Subject: A small two-finger gripper for our catalogue

Hello,

We make pneumatic cylinders and handling units in our own machining shop and sell them from a catalogue to builders of small assembly machines. They keep asking for a compact pneumatic angular gripper, with two fingers that swing together, to pick light parts. We expect to sell 1,500 a year. It should cost us no more than 55 euros complete. We can spend 4,000 euros on tooling, and assembly is one fitter at a bench with a hand press.

The gripper carries a 0.2 kg part, held 30 mm from the finger pivots. We will rate it at 0.7 N m of closing torque per finger at 5 bar. Each finger must swing at least 4 degrees inward past parallel and 12 degrees outward, in 0.1 s or less, up to three cycles a second. A finger knocked outward with 100 N at the same 30 mm must survive.

Grippers often stand side by side, so please stay within 85 mm long, 62 mm wide with the fingers open, 30 mm thick and 220 g, without jaws and fittings.

The air is filtered, 1.5 to 7 bar, with a 10.5 bar proof test. The machines stand indoors, at -10 to 60 °C. The round 4 mm magnetic switches that we already sell must tell open from closed.

It must fit our brackets. One narrow side has two M5 threads 17 mm apart across the thickness, 22 mm from the rear face. The rear face has two M5 threads at opposite corners of a 32 x 18 mm rectangle, around a central locating recess 22 H9, 1.5 mm deep. Both air connections are M5, on the other narrow side. Jaws bolt to each finger with two M4 screws 10 mm apart.

Regards

## Design

## What the fingers must do

At 30 mm from the pivot, 0.7 N m is 23 N per finger. With plain jaws and a friction coefficient of 0.2, two fingers hold 2 x 0.2 x 23 = 9 N. The part weighs 2 N, which leaves room for quick slides.

The knock is the harder case for strength: 100 N at 30 mm is 3 N m, over four times the rated torque. At 5 bar the air will not hold against that, so the finger swings outward until its open stop, or air trapped by a check valve, holds it. The stop, fork and pins must then carry the load.

## Bore and lever between two limits

The torque needs piston area and lever arm, and the outside limits cap both. A 16 mm bore with a 6 mm rod pulls 86 N at 5 bar. On a 15.5 mm arm that gives 86/2 x 15.5 = 670 N mm, too little even without seal drag. A 25 mm bore with 3 mm walls makes the gripper 31 mm thick. A 20 mm bore fits in 26 mm.

With an 8 mm rod, the closing side has 264 mm². That is 132 N at 5 bar, or 117 N after an assumed 15 N of seal drag. A 12 mm arm gives 117/2 x 12 = 702 N mm, with nothing left for pivot friction. A 20 mm arm puts the open fingers 64 mm across at the same swing. The pivots therefore stand 15.5 mm each side of the bore axis, and each finger gets 907 N mm before friction.

The arms point inward from the pivots, so the rod pushes to open and pulls to close. The rod costs the grip 16% of the piston area. Arms pointing outward would avoid this, but need a crosshead and a wider body.

## One pin, two forks

Links between rod and fingers would add two links and their pins. Here both fingers carry a fork on one shared 3 mm cross pin. The pin moves 5.6 mm, which turns each finger from 5.2 degrees inward to 15.2 outward. Along the fork it slides only 15.5/cos 15.2° - 15.5 = 0.56 mm, so it needs no roller.

The rod ends in a flat tongue 4 mm thick, with one fork above it and one below. Each fork is 3.8 mm thick and clears the tongue by 0.15 mm. The forks also keep the rod from turning. Both fingers are the same piece, one turned over, which serves the cost aim.

At 7 bar the rod opens with 314 x 0.7 - 15 = 205 N. If only one finger meets an obstacle, its fork takes all of that, or 205/cos 15.2° = 212 N square to its flank. The flat flank meets the 3 mm pin along a line of about 2.35 mm, so the contact pressure is 0.418 x √(212 x 210,000/(2.35 x 1.5)) = 1,490 MPa, while it slides. Aluminium fingers would be lighter but would wear there. The wear of hardened ones is to be tested. The fingers are milled from 16MnCr5 bar, case-hardened at pivot and fork, ground and blackened. Their section is 7 x 11.9 mm. Around the 4 mm pivot pin only 1.5 mm of metal is left each side, too little for a bush, so the hardened bore runs on the greased pin.

The knock puts less on the fork, at most 3,000/15.5 = 194 N. The tine's worst section lies beside the grinding relief: 212 x 2.3 / 2.5 mm³ = 195 MPa, while the core of this steel yields at about 600. The cross pin bends at 212 x 1.6 / 2.65 mm³ = 128 MPa. The pivot pin carries √(194² + 100²) = 218 N, at most 218 x 12/4 / 6.3 mm³ = 104 MPa. Both are little for hardened pins.

## Cylinder and frame in one block

A separate cylinder bolted to a finger housing needs screws, a joint and dowels to align it. One aluminium block does both jobs. A slot 12 mm wide and 18 mm deep crosses its front, between cheeks of 7 mm that hold the pivot pins.

The switch seats are keyhole grooves along both narrow sides. Milling them takes two long cuts per body. An extrusion die puts them in the bar, and a year's bodies need 1,500 x 54 mm = 81 m, about 250 kg. Die casting would need a tool far beyond the 4,000 euros. So the block is 6063-T6, extruded, sawn, bored, milled and anodised. The bore, bush seat and cap seat are cut in one chucking from the rear, which keeps them in line.

## Guiding and stopping the piston

The rod is turned from stainless 303, with a ground seal track. It runs in a flanged bronze bush, and the piston runs on a split acetal ring 12 to 18 mm behind it. The worst side load comes when only one finger meets an obstacle near full opening: 205 x tan 15.2° = 56 N at the cross pin. The overhang raises it to 56 x 18/12 = 84 N on the ring. The push also acts about 3.3 mm off the rod's axis, which adds 205 x 3.3/12 = 56 N at right angles. Together that is 101 N, or 101/(20 x 2.4) = 2.1 MPa. The aluminium piston stands 0.2 mm clear of the bore.

A rubber bumper 1 mm thick sits on each piston face. The front one lands on the bush flange, the rear one on the cap. Each can give 0.6 mm before metal meets metal. Heavy jaws at full speed should use about 0.35 mm of that, an estimate still to be tested.

The piston carries a bonded ring magnet. Aluminium around it lets the field reach the switches.

## Air in, air out

Each M5 port feeds a 1.5 mm passage. The front one opens beside the bush flange, ahead of the piston seal's travel. The rear one opens into a 21 mm relief, so the seal, 20.7 mm across, passes it untouched during assembly. At 100 mm/s the passage sees 314 x 100 / 1.77 mm² = 18 m/s, which is modest.

The rear mounting threads take one diagonal. The opening port uses the corner that this leaves free.

The cap is a turned disc in a 22 mm seat, held by a circlip. The same 22 mm bore serves as the locating recess. At proof pressure the cap pushes with 1.05 x 380 = 399 N on 35 mm² of groove flank, or 11 MPa. A hard landing of the piston, estimated at 0.7 kN, raises that to 20 MPa.

## Bought parts

These are the pivot and cross pins, bush, guide ring, seals, magnet, screws and circlip, all stock items. There is no wiring inside. The customer adds the valve, check valve, hoses, restrictors and switches.

## Assembly at one bench

The rod seal and then the bush go in from the rear, the bush with the hand press. The cross pin is pressed into the tongue. It is wider than the bush, so the rod must enter from the slot and the piston is a separate piece. The fingers slide in from the sides over the cross pin. The pivot pins follow, each locked by two M3 set screws. With the fingers held, the rod cannot turn, and the piston is screwed on from the rear. Cap and circlip close the cylinder.

For new piston seals, the circlip comes out and a little air at the rear port would push out the cap. Even 1.5 bar puts 0.15 x 380 = 57 N behind it, enough to shoot it at the fitter. So the cap has a blind M3 thread in its outer face, and a screw draws it out with both ports open. The thread is 2 mm deep and its drill goes 2.25 mm further, 4.25 mm in all, which is more than the cap's 4 mm. A boss 8 mm across, inside the circlip and level with it, makes the cap 5 mm thick there. That leaves 0.75 mm under the drill's point and keeps the recess 1.5 mm deep.

## Check against the brief

- **Torque, 0.7 N m at 5 bar:** met by calculation. 0.907 N m leaves 0.2 for friction at the pivot and fork. The seal drag is to be tested.
- **Payload, 0.2 kg at 30 mm:** met at 5 bar, with 9 N of hold against 2 N of weight.
- **Swing:** met, 5.2 degrees inward against 4, and 15.2 outward against 12.
- **Speed, 0.1 s and three cycles a second:** 5.6 mm at 100 mm/s takes 0.06 s, and both strokes 0.11 s of the 0.33 s in a cycle. To be tested with jaws.
- **Knock of 100 N:** met for strength. At 5 bar the finger gives way and drops the part, since 3,000/15.5 = 194 N at the rod beats the air's 132 N. It goes to the open stop, or less far where the check valve traps the air, which then reaches 194/264 = 0.73 MPa, below the proof pressure.
- **Length, width, thickness:** met, 76.1, 55 and 26 mm against 85, 62 and 30.
- **Mass:** met, about 197 g against 220. By the drawn volumes the body has 109 g, the fingers 53 and the rest 35.
- **Proof at 10.5 bar:** met by calculation. The 2 mm wall at the cap seat sees 1.05 x 22/(2 x 2) = 6 MPa, and 6063-T6 yields at about 170. Leakage is to be tested.
- **1.5 bar and -10 to 60 °C:** at 1.5 bar, 25 N is left after drag. That holds only about 2.5 N, little more than the part's weight, and a quick slide would shake it loose. At such pressures the jaws must be shaped to carry the part without relying on friction, which costs the customer a pair for each part. Nitrile seals suit the range. To be tested cold.
- **Switches:** the seats fit. The switching points are to be tested.
- **Brackets, ports and jaws:** met. The side threads are 17 mm apart and 54 - 32 = 22 mm from the rear face. The rear ones lie on 32 x 18 mm around the 22 mm recess, the M5 ports opposite the side threads, and the jaw threads 10 mm apart.
- **1,500 a year, one fitter and a hand press:** met. Over 50 weeks that is 30 a week, more than an hour for each. The only presswork is the bush and the cross pin.
- **55 euros and 4,000 euros of tooling:** not costed. The extruded grooves, identical fingers, stock parts and circlip serve both. Before release, both sums must be worked out from quotes for the die, the bought parts and the machining.

The grip goes when the air fails, and a quick slide could then throw the part. The closing line needs a piloted check valve with a hand vent at the front port, an extra cost to the customer; whether 1.5 bar on its pilot opens it, and how long the seals hold the trapped air, are to be tested. That air must be let out through the vent before anyone works on the gripper.

I accept some weak spots. The slot is open to dirt. A worn pivot bore means a new finger. Switches slide in from the rear, so on a rear-mounted gripper they go in before it is bolted down.

The catalogue must call for the check valve with every gripper and, below 5 bar, for the shaped jaws. It must also say that the trapped air is vented before any work, and that the cap is drawn with a screw, never blown out. Whether the firm will sell the gripper on these terms is still to be asked.

design.py (build123d, millimetres) builds the pieces and their assembly, and ends with product, the parts list, where each made piece names the folder of its shop programs. Its other words: bodies: what moves as one, the first standing still; joins: how the copies of a body hold; joints: a tree, each at 0 in the pose drawn; flexible: thin and springy; stops: copies that meet at the end of a range; loops: pins that close a linkage; order: each copy with the way it comes from, and how far; show: about six seconds of the product at work; stands: false if it is held, hung or bolted down; mounted: what a wall, door or bench holds; along: threaded on before the wire is fixed; yearly: how many are made in a year; spec: the ratings, loads, sizes and flows of such a product; drives: what moves each axis; tools: tool points with their payload.

FILE: design.py
"""Two-finger pneumatic angular gripper, 20 mm bore, double acting."""
import math

from build123d import *


# Body: x from the front face to the rear, y across the width, z through the thickness
BODY_L, BODY_W, BODY_T = 54, 46, 26
BODY_R = 1  # long edges of the extrusion
EDGE = 0.3  # broken edges and lead-ins
SLOT_W, SLOT_DEPTH = 12, 18
GROOVE_MOUTH = 3  # keyhole groove for a round 4 mm cylinder switch
GROOVE_D, GROOVE_DEPTH = 4.2, 9  # the switch's seat
GROOVE_R = 0.4  # lips of the groove
PIVOT_X, PIVOT_Y, PIVOT_D = 11, 15.5, 4
PIVOT_PIN_D, PIVOT_PIN_L = PIVOT_D - 0.01, 25.8  # DIN 5402 needle roller at its lower limit; its ends lie just under the broad faces
SET_SCREW_PITCH = 21
SET_SCREW_L = 4  # ISO 4026 M3
MOUNT_X, MOUNT_PITCH = 32, 17  # M5 mounting threads (ISO 261) in the near side
MOUNT_DEPTH = 8
REAR_MOUNTS = [(16, 9), (-16, -9)]  # y, z of the M5 mounting threads in the rear face
REAR_MOUNT_DEPTH = 10
CLOSE_PORT, OPEN_PORT = (BODY_L - 26, 7.5), (BODY_L - 7.8, -7.5)  # x, z of the M5 ports (ISO 261) in the far side
PORT_DEPTH, PASSAGE_D = 6, 1.5  # the thread takes the 4 mm stud of an ISO 16030 M5 fitting down to its seal

# Threads, ISO coarse
M3, M4, M5 = 3, 4, 5
PITCH = {M3: 0.5, M4: 0.7, M5: 0.8}
TAP_DRILL = {d: d - pitch for d, pitch in PITCH.items()}
RUN_OUT = 3  # pitches drilled beyond a blind thread
DRILL_POINT = 118
THREAD_LEAD = 0.2  # countersink beyond the major diameter, a side

# Cylinder
BORE, STROKE = 20, 5.6
RELIEF_D, RELIEF_L = 21, 2  # the opening port breaks in here, clear of the piston seal, which is 20.7 across
BORE_LEAD = 18  # angle of the cone from the relief into the bore
SEAL_LEAD = 30  # angle of the lead-ins for the rod seal and the cap's ring
ROD_D, ROD_HOLE, FRONT_WALL = 8, 8.5, 1
RUNNING_FIT = 0.03  # off the shaft's diameter
ROD_SEAL_D, ROD_SEAL_H, ROD_SEAL_ROOM = 12, 2.5, 2.8  # an open seat, which the bush closes
BUSH_D, BUSH_L, BUSH_FLANGE_D, BUSH_FLANGE_T, BUSH_EDGE = ROD_SEAL_D, 6, 16, 2, 0.4  # ISO 2795 flanged bush in an H7 seat
BUSH_PRESS = 0.03  # it is sold so much oversize
CAP_D = 22  # also the 22 H9 locating recess of the rear face
RECESS_DEPTH, RECESS_LEAD = 1.5, 0.4  # the mouth is wider than the cap's ring
CIRCLIP_T, CIRCLIP_GROOVE_D, CIRCLIP_GROOVE_W = 1, 23, 1.1  # DIN 472 22 x 1; the groove's inner flank is a lead-in
CIRCLIP_LUG, CIRCLIP_B, CIRCLIP_HOLE, CIRCLIP_GAP = 4.2, 2.5, 2, 5.1
CAP_T, CAP_LAND, CAP_EDGE = 4, 0.8, 0.15  # the narrow land faces the piston
CAP_BOSS_D, CAP_THREAD_DEPTH = 8, 2  # level with the circlip, inside it; its M3 thread takes a screw that draws out the cap
CAP_FIT, CAP_PLAY = 0.06, 0.1  # across and along
CAP_RING, CAP_GROOVE_D, CAP_GROOVE_W = (19, 1.5), 19.6, 2  # O-ring's bore and cord, squeezed 19%

# Piston and rod
PISTON_D, PISTON_LAND = 19.6, 0.8  # only the seal and the guide ring touch the bore
PISTON_RING, PISTON_GROOVE_D, PISTON_GROOVE_W = (15, 2.5), 15.8, 3.3  # squeezed 14%
GUIDE_GROOVE_D, GUIDE_GROOVE_W = 16.9, 2.5  # ISO 10766
GUIDE_D, GUIDE_W, GUIDE_GAP = BORE - 0.06, 2.4, 1  # the ring as fitted
MAGNET_D, MAGNET_BORE, MAGNET_T, MAGNET_EDGE = 19, 13, 2, 0.2  # about 7 mT on the axis of a switch, which trips at 3 to 5
HUB_D, HUB_L = MAGNET_BORE - 0.1, MAGNET_T  # with room for the glue
BUMPER_D, BUMPER_BORE, BUMPER_T = 13, 9.5, 1  # 85 Shore A, one for each end of the stroke
PILOT_H = 0.4  # centres a bumper on each face of the piston
ROD_SEAT = 4  # depth of the rod's end in the piston
SPIGOT_RING, SPIGOT_GROOVE_D, SPIGOT_GROOVE_W = (4.5, 1), 6.4, 0.85  # under the rod's end, held by its rim and squeezed 15%
SCREW_L, SCREW_HOLE, HEAD_SEAT_D, HEAD_SEAT_DEPTH = 10, 4.5, 8, 4.2  # ISO 4762 M4
ROD_THREAD_DEPTH = 8.5
ROD_REACH = 26  # cross pin to the end that carries the piston
TONGUE_T, TONGUE_NOSE, TONGUE_BACK = 4, 3.5, 5  # nose and shoulder from the cross pin
CROSS_PIN_D, CROSS_PIN_L, CROSS_PIN_LEAD = 3, 10, 0.5  # ISO 8734 dowel pin, m6
CROSS_PIN_HOLE = CROSS_PIN_D - 0.02  # reamed for a press fit

# Finger: the pivot is its origin, the jaw arm points to -x, the forked arm to -y
FINGER_L, FINGER_T, FINGER_W = 33, 7, SLOT_W - 0.1
ARM_L, ARM_FILLET, HEEL_R, TIP_R = 18.5, 3, 1.5, 0.4
JAW_HOLE_FIRST, JAW_HOLE_PITCH = 4, 10  # M4 threads for the user's jaws, from the tip
FORK_T, FORK_STEP, FORK_STEP_R = 3.8, 9, 0.5  # the thinned end of the arm, where it starts, and its root radius
FORK_W = CROSS_PIN_D + 0.05  # ground to run on the cross pin
FORK_LEAD = 0.6  # bevel of its inner face, which turns the rod's tongue square
FINGER_BORE = PIVOT_PIN_D + RUNNING_FIT  # ground to run on the pivot pin
FORK_RELIEF_D, FORK_ROOT = 3.3, 14.5  # run-out for the grinding wheel, and its place
POSE = 5

# Places along the bore
CIRCLIP_X = BODY_L - RECESS_DEPTH - CIRCLIP_T
CAP_X = CIRCLIP_X - CAP_T
CAP_SEAT_X = CAP_X - CAP_PLAY
ROD_SEAL_X = SLOT_DEPTH + FRONT_WALL
BORE_FLOOR_X = ROD_SEAL_X + ROD_SEAL_ROOM + BUSH_L - BUSH_FLANGE_T
PISTON_OPEN_X = BORE_FLOOR_X + BUSH_FLANGE_T + BUMPER_T  # the hub's face, with the front bumper on the bush
PISTON_L = CAP_X - BUMPER_T - STROKE - PISTON_OPEN_X  # closed, the rear bumper is on the cap
CROSS_PIN_X = PIVOT_X - PIVOT_Y * math.tan(math.radians(POSE))
PISTON_X = CROSS_PIN_X + ROD_REACH - ROD_SEAT
PISTON_GROOVE_AT = HUB_L + PISTON_LAND  # from the hub's face
GUIDE_GROOVE_AT = PISTON_GROOVE_AT + PISTON_GROOVE_W + PISTON_LAND
AXIS_Z = BODY_T / 2

OPEN = PISTON_X - PISTON_OPEN_X
CLOSED = OPEN - STROKE
SWING = [math.degrees(math.atan((PIVOT_X - CROSS_PIN_X + travel) / PIVOT_Y)) - POSE for travel in (CLOSED, OPEN)]

UP = (Align.CENTER, Align.CENTER, Align.MIN)
DOWN = (Align.CENTER, Align.CENTER, Align.MAX)


def lead_length(side, angle=SEAL_LEAD):
    """Length of a seal's lead-in that is so deep a side."""
    return side / math.tan(math.radians(angle))


def point_length(d):
    """Length of a twist drill's point."""
    return d / 2 / math.tan(math.radians(DRILL_POINT / 2))


def drilled_depth(d, depth):
    """Full-diameter depth of the tap drill under a blind thread."""
    return depth + RUN_OUT * PITCH[d]


def tapped_hole(d, depth, blind=True):
    """The room of a countersunk thread, from z = 0 down."""
    r, core, drilled = d / 2, TAP_DRILL[d] / 2, drilled_depth(d, depth)
    end = [(core, -depth), (core, -drilled), (0, -drilled - point_length(2 * core))] if blind else [(0, -depth)]
    with BuildPart() as hole:
        with BuildSketch(Plane.XZ):
            Polygon((0, 0), (r + THREAD_LEAD, 0), (r, -THREAD_LEAD), (r, -depth), *end, align=None)
        revolve(axis=Axis.Z)
    return hole.part


def body_section():
    """The extruded section, width along x and thickness along y."""
    seat = BODY_W / 2 - GROOVE_DEPTH + GROOVE_D / 2
    with BuildSketch() as section:
        RectangleRounded(BODY_W, BODY_T, BODY_R)
        with Locations((seat, 0), (-seat, 0)):
            Circle(GROOVE_D / 2, mode=Mode.SUBTRACT)
        with Locations((BODY_W / 2, 0), (-BODY_W / 2, 0)):
            Rectangle(BODY_W - 2 * seat, GROOVE_MOUTH, mode=Mode.SUBTRACT)
        fillet(section.vertices().filter_by(lambda v: abs(abs(v.Y) - GROOVE_MOUTH / 2) < 0.01), GROOVE_R)
    return section.sketch


def make_body():
    half = BODY_W / 2
    groove_x, relief_x = BODY_L - RECESS_DEPTH, CAP_SEAT_X - RELIEF_L
    flank_x = groove_x - CIRCLIP_GROOVE_W
    with BuildPart() as body:
        with BuildSketch(Plane.YZ):
            RectangleRounded(BODY_W, BODY_T, BODY_R)
        extrude(amount=BODY_L)
        with Locations((SLOT_DEPTH / 2, 0, 0)):
            Box(SLOT_DEPTH, BODY_W, SLOT_W, mode=Mode.SUBTRACT)  # finger slot
        ends = body.faces().filter_by(Axis.X).group_by(Axis.X)
        chamfer(ends[0].edges() + ends[-1].edges(), EDGE)
        with BuildSketch(Plane.YZ):
            add(body_section())
        extrude(amount=BODY_L, mode=Mode.INTERSECT)  # sensor grooves

        with BuildSketch():  # rod hole, seat of seal and bush, bore, relief, cap seat and circlip groove
            Polygon((SLOT_DEPTH, 0), (SLOT_DEPTH, ROD_HOLE / 2 + EDGE), (SLOT_DEPTH + EDGE, ROD_HOLE / 2), (ROD_SEAL_X, ROD_HOLE / 2),
                    (ROD_SEAL_X, BUSH_D / 2), (BORE_FLOOR_X - lead_length(EDGE), BUSH_D / 2), (BORE_FLOOR_X, BUSH_D / 2 + EDGE),
                    (BORE_FLOOR_X, BORE / 2), (relief_x - lead_length((RELIEF_D - BORE) / 2, BORE_LEAD), BORE / 2),
                    (relief_x, RELIEF_D / 2), (CAP_SEAT_X, RELIEF_D / 2),
                    (CAP_SEAT_X, CAP_D / 2), (flank_x - lead_length((CIRCLIP_GROOVE_D - CAP_D) / 2), CAP_D / 2),
                    (flank_x, CIRCLIP_GROOVE_D / 2), (groove_x, CIRCLIP_GROOVE_D / 2),
                    (groove_x, CAP_D / 2), (BODY_L - lead_length(RECESS_LEAD), CAP_D / 2),
                    (BODY_L, CAP_D / 2 + RECESS_LEAD), (BODY_L, 0), align=None)
        revolve(axis=Axis.X, mode=Mode.SUBTRACT)

        for side in (1, -1):  # pivot holes, countersunk in both broad faces
            with Locations(*[Plane((PIVOT_X, y, side * BODY_T / 2), z_dir=(0, 0, side)) for y in (PIVOT_Y, -PIVOT_Y)]):
                CounterSinkHole(PIVOT_D / 2, PIVOT_D / 2 + EDGE, BODY_T / 2, 90)
        for side in (1, -1):  # set screw threads
            with Locations(*[Plane((PIVOT_X, side * half, z * SET_SCREW_PITCH / 2), z_dir=(0, side, 0)) for z in (1, -1)]):
                add(tapped_hole(M3, half - PIVOT_Y, blind=False), mode=Mode.SUBTRACT)
        with Locations(*[Plane((MOUNT_X, -half, z * MOUNT_PITCH / 2), z_dir=(0, -1, 0)) for z in (1, -1)]):
            add(tapped_hole(M5, MOUNT_DEPTH), mode=Mode.SUBTRACT)
        with Locations(*[Plane((BODY_L, y, z), z_dir=(1, 0, 0)) for y, z in REAR_MOUNTS]):
            add(tapped_hole(M5, REAR_MOUNT_DEPTH), mode=Mode.SUBTRACT)
        with Locations(*[Plane((x, half, z), z_dir=(0, 1, 0)) for x, z in (CLOSE_PORT, OPEN_PORT)]):
            add(tapped_hole(M5, PORT_DEPTH), mode=Mode.SUBTRACT)
            Cylinder(PASSAGE_D / 2, half, align=DOWN, mode=Mode.SUBTRACT)  # air passage into the bore
    return body.part


def make_finger():
    h = FINGER_T / 2
    with BuildPart() as finger:
        with BuildSketch() as outline:
            Polygon((-FINGER_L, h), (-FINGER_L, -h), (-h, -h), (-h, -ARM_L), (h, -ARM_L), (h, h), align=None)
            fillet(outline.vertices().sort_by_distance((-h, -h, 0))[0], ARM_FILLET)
            fillet(outline.vertices().sort_by_distance((h, h, 0))[0], HEEL_R)
            fillet(outline.vertices().group_by(Axis.X)[0] + outline.vertices().group_by(Axis.Y)[0], TIP_R)
        extrude(amount=FINGER_W / 2, both=True)
        chamfer(finger.faces().filter_by(Axis.Z).edges(), EDGE)
        with BuildSketch(Plane.YZ):  # room for the rod's tongue and the other fork
            with Locations((-FORK_STEP, FORK_T - FINGER_W / 2)):
                RectangleRounded(ARM_L, FINGER_W, FORK_STEP_R, align=(Align.MAX, Align.MIN))
            with Locations((-ARM_L, FORK_T - FINGER_W / 2)):
                RegularPolygon(FORK_LEAD, 4)  # lead-in for the tongue
        extrude(amount=FINGER_T, both=True, mode=Mode.SUBTRACT)
        with BuildSketch():
            with Locations((0, -FORK_ROOT)):
                Circle(FORK_RELIEF_D / 2)
                Rectangle(FORK_W, ARM_L, align=(Align.CENTER, Align.MAX))
            with Locations((0, -ARM_L)):
                RegularPolygon(FORK_W / 2 + EDGE, 4)  # lead-in of the fork
        extrude(amount=FINGER_W, both=True, mode=Mode.SUBTRACT)
        with Locations(*[Plane((0, 0, side * FINGER_W / 2), z_dir=(0, 0, side)) for side in (1, -1)]):
            CounterSinkHole(FINGER_BORE / 2, FINGER_BORE / 2 + EDGE, FINGER_W, 90)
        with Locations(*[Plane((x, side * h, 0), z_dir=(0, side, 0)) for x in jaw_holes() for side in (1, -1)]):
            CounterSinkHole(M4 / 2, M4 / 2 + THREAD_LEAD, FINGER_T, 90)
    return finger.part


def jaw_holes():
    """x of a finger's two threads."""
    return [JAW_HOLE_FIRST + k * JAW_HOLE_PITCH - FINGER_L for k in range(2)]


def make_rod():
    """Along z from the cross pin; the tongue's flats face x."""
    r = (ROD_D - RUNNING_FIT) / 2
    with BuildPart() as rod:
        with BuildSketch(Plane.XZ):
            Polygon((0, -TONGUE_NOSE), (r - EDGE, -TONGUE_NOSE), (r, EDGE - TONGUE_NOSE),
                    (r, ROD_REACH - lead_length(EDGE)), (r - EDGE, ROD_REACH), (0, ROD_REACH), align=None)
        revolve(axis=Axis.Z)
        with Locations(*[(side * (TONGUE_T + ROD_D) / 2, 0, TONGUE_BACK) for side in (1, -1)]):
            Box(ROD_D, 2 * ROD_D, TONGUE_BACK + TONGUE_NOSE, align=DOWN, mode=Mode.SUBTRACT)
        with Locations(Plane((-TONGUE_T / 2, 0, 0), z_dir=(-1, 0, 0))):
            CounterSinkHole(CROSS_PIN_HOLE / 2, CROSS_PIN_HOLE / 2 + EDGE, TONGUE_T, 90)
        with Locations((0, 0, ROD_REACH)):
            add(tapped_hole(M4, ROD_THREAD_DEPTH), mode=Mode.SUBTRACT)
    return rod.part


def make_piston():
    """Along z from the face of the magnet's hub."""
    with BuildPart() as piston:
        with Locations((0, 0, HUB_L)):
            Cylinder(PISTON_D / 2, PISTON_L - HUB_L, align=UP)
        chamfer(piston.edges().filter_by(GeomType.CIRCLE), EDGE)
        Cylinder(HUB_D / 2, HUB_L, align=UP)
        chamfer(piston.edges().sort_by(Axis.Z)[0], EDGE)
        with Locations((0, 0, -PILOT_H)):
            Cylinder(BUMPER_BORE / 2, PISTON_L + 2 * PILOT_H, align=UP)  # pilots of both bumpers
        with BuildSketch(Plane.XZ):
            with Locations((PISTON_GROOVE_D / 2, PISTON_GROOVE_AT)):
                Rectangle(PISTON_D, PISTON_GROOVE_W, align=(Align.MIN, Align.MIN))
            with Locations((GUIDE_GROOVE_D / 2, GUIDE_GROOVE_AT)):
                Rectangle(PISTON_D, GUIDE_GROOVE_W, align=(Align.MIN, Align.MIN))
        revolve(axis=Axis.Z, mode=Mode.SUBTRACT)
        with Locations(Plane.XY.offset(-PILOT_H).reverse()):
            CounterSinkHole(ROD_D / 2, ROD_D / 2 + EDGE, PILOT_H + ROD_SEAT, 90)
        with Locations((0, 0, ROD_SEAT)):
            Cylinder(SPIGOT_GROOVE_D / 2, SPIGOT_GROOVE_W, align=UP, mode=Mode.SUBTRACT)
        with Locations((0, 0, PISTON_L + PILOT_H)):
            CounterBoreHole(SCREW_HOLE / 2, HEAD_SEAT_D / 2, PILOT_H + HEAD_SEAT_DEPTH, PISTON_L)
    return piston.part


def make_bumper():
    with BuildPart() as bumper:
        with BuildSketch():
            Circle(BUMPER_D / 2)
            Circle(BUMPER_BORE / 2, mode=Mode.SUBTRACT)
        extrude(amount=BUMPER_T)
    return bumper.part


def make_cap():
    """Along z from the face that meets the body's shoulder and stops the piston."""
    with BuildPart() as cap:
        Cylinder((CAP_D - CAP_FIT) / 2, CAP_T, align=UP)
        chamfer(cap.edges().filter_by(GeomType.CIRCLE), CAP_EDGE)
        with BuildSketch(Plane.XZ):
            with Locations((CAP_GROOVE_D / 2, CAP_LAND)):
                Rectangle(CAP_D, CAP_GROOVE_W, align=(Align.MIN, Align.MIN))
        revolve(axis=Axis.Z, mode=Mode.SUBTRACT)
        with Locations((0, 0, CAP_T)):
            Cylinder(CAP_BOSS_D / 2, CIRCLIP_T, align=UP)
        chamfer(cap.edges().sort_by(Axis.Z)[-1], CAP_EDGE)
        with Locations((0, 0, CAP_T + CIRCLIP_T)):
            add(tapped_hole(M3, CAP_THREAD_DEPTH), mode=Mode.SUBTRACT)
    return cap.part


# Bought parts
def make_pivot_pin():
    with BuildPart() as pin:
        Cylinder(PIVOT_PIN_D / 2, PIVOT_PIN_L, align=UP)
        fillet(pin.edges().filter_by(GeomType.CIRCLE), EDGE)
    return pin.part


def make_cross_pin():
    """The end with the 15 degree lead lies on z = 0."""
    r = CROSS_PIN_D / 2
    with BuildPart() as pin:
        with Locations((0, 0, CROSS_PIN_LEAD)):
            Cylinder(r, CROSS_PIN_L - CROSS_PIN_LEAD, align=UP)
        fillet(pin.edges().sort_by(Axis.Z)[-1], 0.08 * CROSS_PIN_D)
        Cone(r - CROSS_PIN_LEAD * math.tan(math.radians(15)), r, CROSS_PIN_LEAD, align=UP)
    return pin.part


def make_rod_bush():
    """The flange seats on z = 0, and the sleeve points to -z."""
    with BuildPart() as bush:
        Cylinder((BUSH_D + BUSH_PRESS) / 2, BUSH_L - BUSH_FLANGE_T, align=DOWN)
        Cylinder(BUSH_FLANGE_D / 2, BUSH_FLANGE_T, align=UP)
        Hole(ROD_D / 2)
        rims = bush.edges().filter_by(GeomType.CIRCLE).group_by(Axis.Z)
        chamfer(rims[0] + rims[-1], BUSH_EDGE)
    return bush.part


def make_magnet():
    with BuildPart() as magnet:
        Cylinder(MAGNET_D / 2, MAGNET_T, align=UP)
        Hole(MAGNET_BORE / 2)
        chamfer(magnet.edges().filter_by(GeomType.CIRCLE), MAGNET_EDGE)
    return magnet.part


def make_guide_ring():
    with BuildPart() as ring:
        Cylinder(GUIDE_D / 2, GUIDE_W)
        Hole(GUIDE_GROOVE_D / 2)
        with Locations((0, GUIDE_D / 2, 0)):
            Box(GUIDE_GAP, GUIDE_D / 2, GUIDE_D / 2, rotation=(0, 45, 0), mode=Mode.SUBTRACT)  # scarf joint
    return ring.part


def make_o_ring(bore, cord):
    with BuildPart() as ring:
        Torus((bore + cord) / 2, cord / 2)
    return ring.part


def make_rod_seal():
    """The heel lies on z = 0; the lips open to +z and press on the rod and the seat."""
    inner, outer, h = ROD_D / 2, ROD_SEAL_D / 2, ROD_SEAL_H
    middle, preload, relief, lip = (inner + outer) / 2, 0.15, 0.1, 0.5
    with BuildPart() as seal:
        with BuildSketch(Plane.XZ):
            Polygon((inner + relief, 0), (outer - relief, 0), (outer - relief, 0.4 * h), (outer + preload, 0.85 * h),
                    (outer - relief, h), (outer - lip, h), (middle, h / 2), (inner + lip, h), (inner + relief, h),
                    (inner - preload, 0.85 * h), (inner + relief, 0.4 * h), align=None)
        revolve(axis=Axis.Z)
    return seal.part


def make_circlip():
    outer = CIRCLIP_GROOVE_D / 2
    reach, across = outer - CIRCLIP_LUG + CIRCLIP_HOLE, CIRCLIP_GAP / 2 + CIRCLIP_HOLE  # places of the plier holes
    turn = math.asin(across / reach)
    with BuildPart() as ring:
        with BuildSketch() as flat:
            Circle(outer + CIRCLIP_B)
            with Locations((0, -0.2 * CIRCLIP_B)):
                Circle(outer - 0.8 * CIRCLIP_B, mode=Mode.SUBTRACT)  # the ring thins towards its lugs
            with Locations(Location((0, 0, 0), (0, 0, math.degrees(turn)))):
                with Locations((-CIRCLIP_GAP / 4, -outer)):
                    Rectangle(2 * CIRCLIP_HOLE + CIRCLIP_GAP / 2, 2 * CIRCLIP_LUG)
            mirror(about=Plane.YZ)
            Circle(outer, mode=Mode.INTERSECT)
            Rectangle(CIRCLIP_GAP, 2 * outer, align=(Align.CENTER, Align.MAX), mode=Mode.SUBTRACT)
            fillet(flat.vertices(), 0.2 * CIRCLIP_B)
            with Locations(*[(side * across, -reach * math.cos(turn)) for side in (-1, 1)]):
                Circle(CIRCLIP_HOLE / 2, mode=Mode.SUBTRACT)
        extrude(amount=CIRCLIP_T)
    return ring.part


def hex_socket(across_flats, depth):
    """The room of a key, from z = 0 down."""
    with BuildPart() as socket:
        with BuildSketch():
            RegularPolygon(across_flats / 2, 6, major_radius=False)
        extrude(amount=-depth)
    return socket.part


def make_set_screw():
    with BuildPart() as screw:
        Cylinder(M3 / 2, SET_SCREW_L, align=DOWN)
        chamfer(screw.edges().sort_by(Axis.Z)[0], 0.35)
        add(hex_socket(1.5, 2), mode=Mode.SUBTRACT)
    return screw.part


def make_piston_screw():
    head_d, head_h = 7, 4
    with BuildPart() as screw:
        Cylinder(head_d / 2, head_h, align=UP)
        Cylinder(M4 / 2, SCREW_L, align=DOWN)
        rims = screw.edges().filter_by(GeomType.CIRCLE).sort_by(Axis.Z)
        chamfer([rims[0], rims[-1]], 0.4)
        with Locations((0, 0, head_h)):
            add(hex_socket(3, 2.2), mode=Mode.SUBTRACT)
    return screw.part


def on_bore(x):
    """A place on the cylinder's axis, with the piece's z toward the rear."""
    return Location((x, 0, AXIS_Z), (0, 90, 0))


SET_SCREW_Y = PIVOT_Y + PIVOT_PIN_D / 2 + SET_SCREW_L

if __name__ == "__main__":
    finger, pivot_pin, set_screw, bumper = make_finger(), make_pivot_pin(), make_set_screw(), make_bumper()
    assembly = Compound(children=[
        Location((0, 0, AXIS_Z)) * make_body(),  # Body-1
        Location((PIVOT_X, PIVOT_Y, AXIS_Z), (0, 0, -POSE)) * finger,  # Finger-1
        Location((PIVOT_X, -PIVOT_Y, AXIS_Z), (180, 0, -POSE)) * finger,  # Finger-2
        *[Location((PIVOT_X, side * PIVOT_Y, AXIS_Z - PIVOT_PIN_L / 2)) * pivot_pin for side in (1, -1)],  # Pivot pin
        *[Location((PIVOT_X, side * SET_SCREW_Y, AXIS_Z + z * SET_SCREW_PITCH / 2), (-90 * side, 0, 0)) * set_screw for side in (1, -1) for z in (1, -1)],  # Set screw
        on_bore(BORE_FLOOR_X) * make_rod_bush(),  # Rod bush-1
        on_bore(ROD_SEAL_X) * make_rod_seal(),  # Rod seal-1
        on_bore(CROSS_PIN_X) * make_rod(),  # Rod-1
        Location((CROSS_PIN_X, 0, AXIS_Z - CROSS_PIN_L / 2)) * make_cross_pin(),  # Cross pin-1
        *[on_bore(x) * bumper for x in (PISTON_X - BUMPER_T, PISTON_X + PISTON_L)],  # Bumper
        on_bore(PISTON_X) * make_magnet(),  # Magnet-1
        on_bore(PISTON_X) * make_piston(),  # Piston-1
        on_bore(PISTON_X + ROD_SEAT + SPIGOT_GROOVE_W / 2) * make_o_ring(*SPIGOT_RING),  # Spigot O-ring-1
        on_bore(PISTON_X + PISTON_GROOVE_AT + PISTON_GROOVE_W / 2) * make_o_ring(*PISTON_RING),  # Piston seal-1
        on_bore(PISTON_X + GUIDE_GROOVE_AT + GUIDE_GROOVE_W / 2) * make_guide_ring(),  # Guide ring-1
        on_bore(PISTON_X + PISTON_L - HEAD_SEAT_DEPTH) * make_piston_screw(),  # Piston screw-1
        on_bore(CAP_X) * make_cap(),  # Cap-1
        on_bore(CAP_X + CAP_LAND + CAP_GROOVE_W / 2) * make_o_ring(*CAP_RING),  # Cap O-ring-1
        on_bore(CIRCLIP_X) * make_circlip(),  # Circlip-1
    ])

# Ratings
WORKING_BAR, MOST_BAR, PROOF_BAR = 5, 7, 10.5
CLOSING_AREA = math.pi / 4 * (BORE ** 2 - ROD_D ** 2)
SEAL_DRAG = 15  # N, an estimate for the greased piston and rod seals
CLOSING_FORCE, CLOSING_PEAK = (round(CLOSING_AREA * bar / 10 - SEAL_DRAG) for bar in (WORKING_BAR, MOST_BAR))  # 117 and 170 N; opening is stronger
GRIP_TORQUE = 700  # N mm a finger, rated at the working pressure
SIN, COS = math.sin(math.radians(POSE)), math.cos(math.radians(POSE))
GRIP_REACH = 30  # pivot to the rated grip point
FRONT, REAR = [-1, 0, 0], [1, 0, 0]


def grip_point(side):
    """On the inner face of the finger on that side."""
    return [PIVOT_X - GRIP_REACH * COS - FINGER_T / 2 * SIN, side * (PIVOT_Y + GRIP_REACH * SIN - FINGER_T / 2 * COS), AXIS_Z]


def port_mouth(port):
    return [port[0], BODY_W / 2 - 1, AXIS_Z + port[1]]


product = {
    "name": "Pneumatic angular gripper, 20 mm bore",
    "yearly": 1500,
    "pieces": {
        "Body": {"folder": "body", "material": "aluminium 6063-T6", "finish": "anodised aluminium"},
        "Finger": {"folder": "finger", "material": "case-hardening steel 16MnCr5", "finish": "blackened steel"},
        "Rod": {"folder": "rod", "material": "stainless steel 303", "finish": "stainless steel"},
        "Piston": {"folder": "piston", "material": "aluminium 6061-T6", "finish": "anodised aluminium"},
        "Bumper": {"folder": "bumper", "material": "rubber NBR", "finish": "black rubber"},
        "Cap": {"folder": "cap", "material": "aluminium 6061-T6", "finish": "anodised aluminium"},
        "Pivot pin": {"bought": "needle roller 4 x 25.8, hardened and ground, DIN 5402", "material": "hardened steel, 60 HRC", "finish": "ground steel", "grams": 2.5},
        "Cross pin": {"bought": "hardened dowel pin 3 m6 x 10, steel, ISO 8734", "material": "hardened steel, 60 HRC", "finish": "ground steel", "grams": 0.55},
        "Rod bush": {"bought": "flanged sintered bush 8 x 12 x 6, flange 16 x 2, ISO 2795", "material": "sintered bronze SINT-A50, oil-soaked", "finish": "bronze", "grams": 3.6},
        "Guide ring": {"bought": "split piston guide ring 20 x 16.9 x 2.4, ISO 10766", "material": "acetal (POM)", "finish": "white plastic", "grams": 0.3, "flexible": True},
        "Set screw": {"bought": "ISO4026 M3x4", "finish": "blackened steel"},
        "Piston screw": {"bought": "ISO4762 M4x10", "finish": "blackened steel"},
        "Magnet": {"bought": "ring magnet 19 x 13 x 2, bonded NdFeB, Br 0.68 T, epoxy coated, magnetised along", "material": "bonded NdFeB", "finish": "dark grey", "grams": 1.8},
        "Rod seal": {"bought": "pneumatic rod lip seal 8 x 12 x 2.5, NBR u-cup, 16 bar", "material": "rubber NBR", "finish": "black rubber", "grams": 0.15},
        "Piston seal": {"bought": "ORING 15x2.5", "material": "rubber NBR"},
        "Spigot O-ring": {"bought": "ORING 4.5x1", "material": "rubber NBR"},
        "Cap O-ring": {"bought": "ORING 19x1.5", "material": "rubber NBR"},
        "Circlip": {"bought": "bore circlip DIN 472 22 x 1, groove 23 x 1.1", "material": "spring steel", "finish": "blackened spring steel", "grams": 1, "flexible": True},
    },
    "bodies": {
        "frame": ["Body-1"],
        "piston": ["Rod-1", "Cross pin-1", "Bumper-1", "Bumper-2", "Magnet-1", "Piston-1", "Spigot O-ring-1", "Piston seal-1", "Guide ring-1", "Piston screw-1"],
        "far finger": ["Finger-1"],
        "near finger": ["Finger-2"],
    },
    "joins": [
        ["Rod bush-1", "Body-1", "press"],
        ["Cross pin-1", "Rod-1", "press"],
        ["Magnet-1", "Piston-1", "glue"],  # epoxy, on the hub and against the shoulder
        *[[f"Bumper-{n}", "Piston-1", "glue"] for n in (1, 2)],  # rubber-toughened cyanoacrylate, before greasing
        ["Piston screw-1", "Rod-1", "glue"],  # medium thread locker, tightened to 1.1 N m
        *[[f"Set screw-{n}", "Body-1", "glue"] for n in range(1, 5)],  # medium thread locker, tightened to 0.6 N m
    ],
    "joints": [
        {"name": "stroke", "type": "slide", "on": "frame", "moves": "piston", "at": [PISTON_X, 0, AXIS_Z], "axis": FRONT, "range": [CLOSED, OPEN]},
        {"name": "far pivot", "type": "hinge", "on": "frame", "moves": "far finger", "at": [PIVOT_X, PIVOT_Y, AXIS_Z], "axis": [0, 0, -1], "range": SWING},
        {"name": "near pivot", "type": "hinge", "on": "frame", "moves": "near finger", "at": [PIVOT_X, -PIVOT_Y, AXIS_Z], "axis": [0, 0, 1], "range": SWING},
    ],
    "loops": [
        {"type": "slot", "between": [name, "piston"], "at": [CROSS_PIN_X, 0, AXIS_Z - side * (FINGER_W - FORK_T) / 2], "axis": [0, 0, 1], "along": [SIN, side * COS, 0]}
        for name, side in (("far finger", 1), ("near finger", -1))
    ],
    "stops": [
        {"joint": "stroke", "at": CLOSED, "between": ["Bumper-2", "Cap-1"]},
        {"joint": "stroke", "at": OPEN, "between": ["Bumper-1", "Rod bush-1"]},
    ],
    # Supply: air at 1.5 to 7 bar from an outside 5/2 valve, with meter-out restrictors that set the speed; the rear port opens, the front port closes. No electrics.
    "drives": [{"joint": "stroke", "by": ["Body-1", "Piston-1"], "rated": CLOSING_FORCE, "peak": CLOSING_PEAK, "speed": 100, "brake": False}],
    "tools": [{"on": "Finger-1", "at": grip_point(1), "payload_kg": 0.2}],
    "order": [
        {"put": ["Body-1"]},
        {"put": ["Rod seal-1"], "from": REAR, "travel": 38},  # heel first, on a mandrel
        {"put": ["Rod bush-1"], "from": REAR, "travel": 36},
        {"group": "rod", "steps": [{"put": ["Rod-1"]}, {"put": ["Cross pin-1"], "from": [0, 0, 1], "travel": 12}]},
        {"put": ["@rod"], "from": FRONT, "travel": 62},
        {"put": ["Finger-1"], "from": [SIN, COS, 0], "travel": 30},
        {"put": ["Finger-2"], "from": [SIN, -COS, 0], "travel": 30},
        {"put": ["Pivot pin-1", "Pivot pin-2"], "from": [0, 0, 1], "travel": 30},
        {"put": ["Set screw-1", "Set screw-2"], "from": [0, 1, 0], "travel": 10},
        {"put": ["Set screw-3", "Set screw-4"], "from": [0, -1, 0], "travel": 10},
        {"group": "piston", "steps": [
            {"put": ["Piston-1"]},
            {"put": ["Magnet-1"], "from": FRONT, "travel": 8},
            {"put": ["Bumper-1"], "from": FRONT, "travel": 6},
            {"put": ["Bumper-2"], "from": REAR, "travel": 6},
            {"put": ["Piston seal-1"], "from": FRONT, "travel": 10},
            {"put": ["Guide ring-1"], "from": REAR, "travel": 10},
            {"put": ["Spigot O-ring-1"], "from": FRONT, "travel": 10}]},
        {"put": ["@piston"], "from": REAR, "travel": 28},  # with the fingers held, their forks keep the rod from sliding and turning
        {"put": ["Piston screw-1"], "from": REAR, "travel": 30},
        {"group": "cap", "steps": [{"put": ["Cap-1"]}, {"put": ["Cap O-ring-1"], "from": FRONT, "travel": 8}]},
        {"put": ["@cap"], "from": REAR, "travel": 12},
        {"put": ["Circlip-1"], "from": REAR, "travel": 8},  # drawn together with pliers
    ],
    "show": [
        {"move": {"stroke": OPEN}, "seconds": 0.7},
        {"move": {"stroke": OPEN}, "seconds": 0.7},
        {"move": {"stroke": CLOSED}, "seconds": 1},
        {"move": {"stroke": CLOSED}, "seconds": 0.8},
        {"move": {"stroke": OPEN}, "seconds": 1},
        {"move": {"stroke": OPEN}, "seconds": 0.6},
        {"move": {"stroke": CLOSED}, "seconds": 0.3},
        {"move": {"stroke": OPEN}, "seconds": 0.3},
        {"move": {"stroke": 0}, "seconds": 0.6},
    ],
    "stands": False,
    "mounted": ["Body-1"],
    "spec": {
        "size": [76, BODY_W, BODY_T],
        "grams": 190,
        "mates": [["Body-1", "M5"], ["Finger-1", "M4"], ["Finger-2", "M4"], ["Cap-1", "M3"]],
        # The two fingers share the piston's force
        "work": [{"drive": "stroke", "by": "fluid", "out": pivot, "travel": 20, "newtons": GRIP_TORQUE, "rated": CLOSING_FORCE / 2} for pivot in ("far pivot", "near pivot")],
        "loads": [
            {"in": "Body-1", "bar": PROOF_BAR},
            {"on": "Finger-1", "newtons": 100, "way": [0, 1, 0], "at": grip_point(1)},
            {"on": "Finger-2", "newtons": 100, "way": [0, -1, 0], "at": grip_point(-1)},
        ],
        "flows": [
            {"of": "air", "bar": MOST_BAR, "in": port_mouth(CLOSE_PORT), "out": [BORE_FLOOR_X + 1, 0, AXIS_Z - 9], "bore": 1},
            {"of": "air", "bar": MOST_BAR, "in": port_mouth(OPEN_PORT), "out": [CAP_X - 1, 0, AXIS_Z + 8.5], "bore": 1},
        ],
    },
}
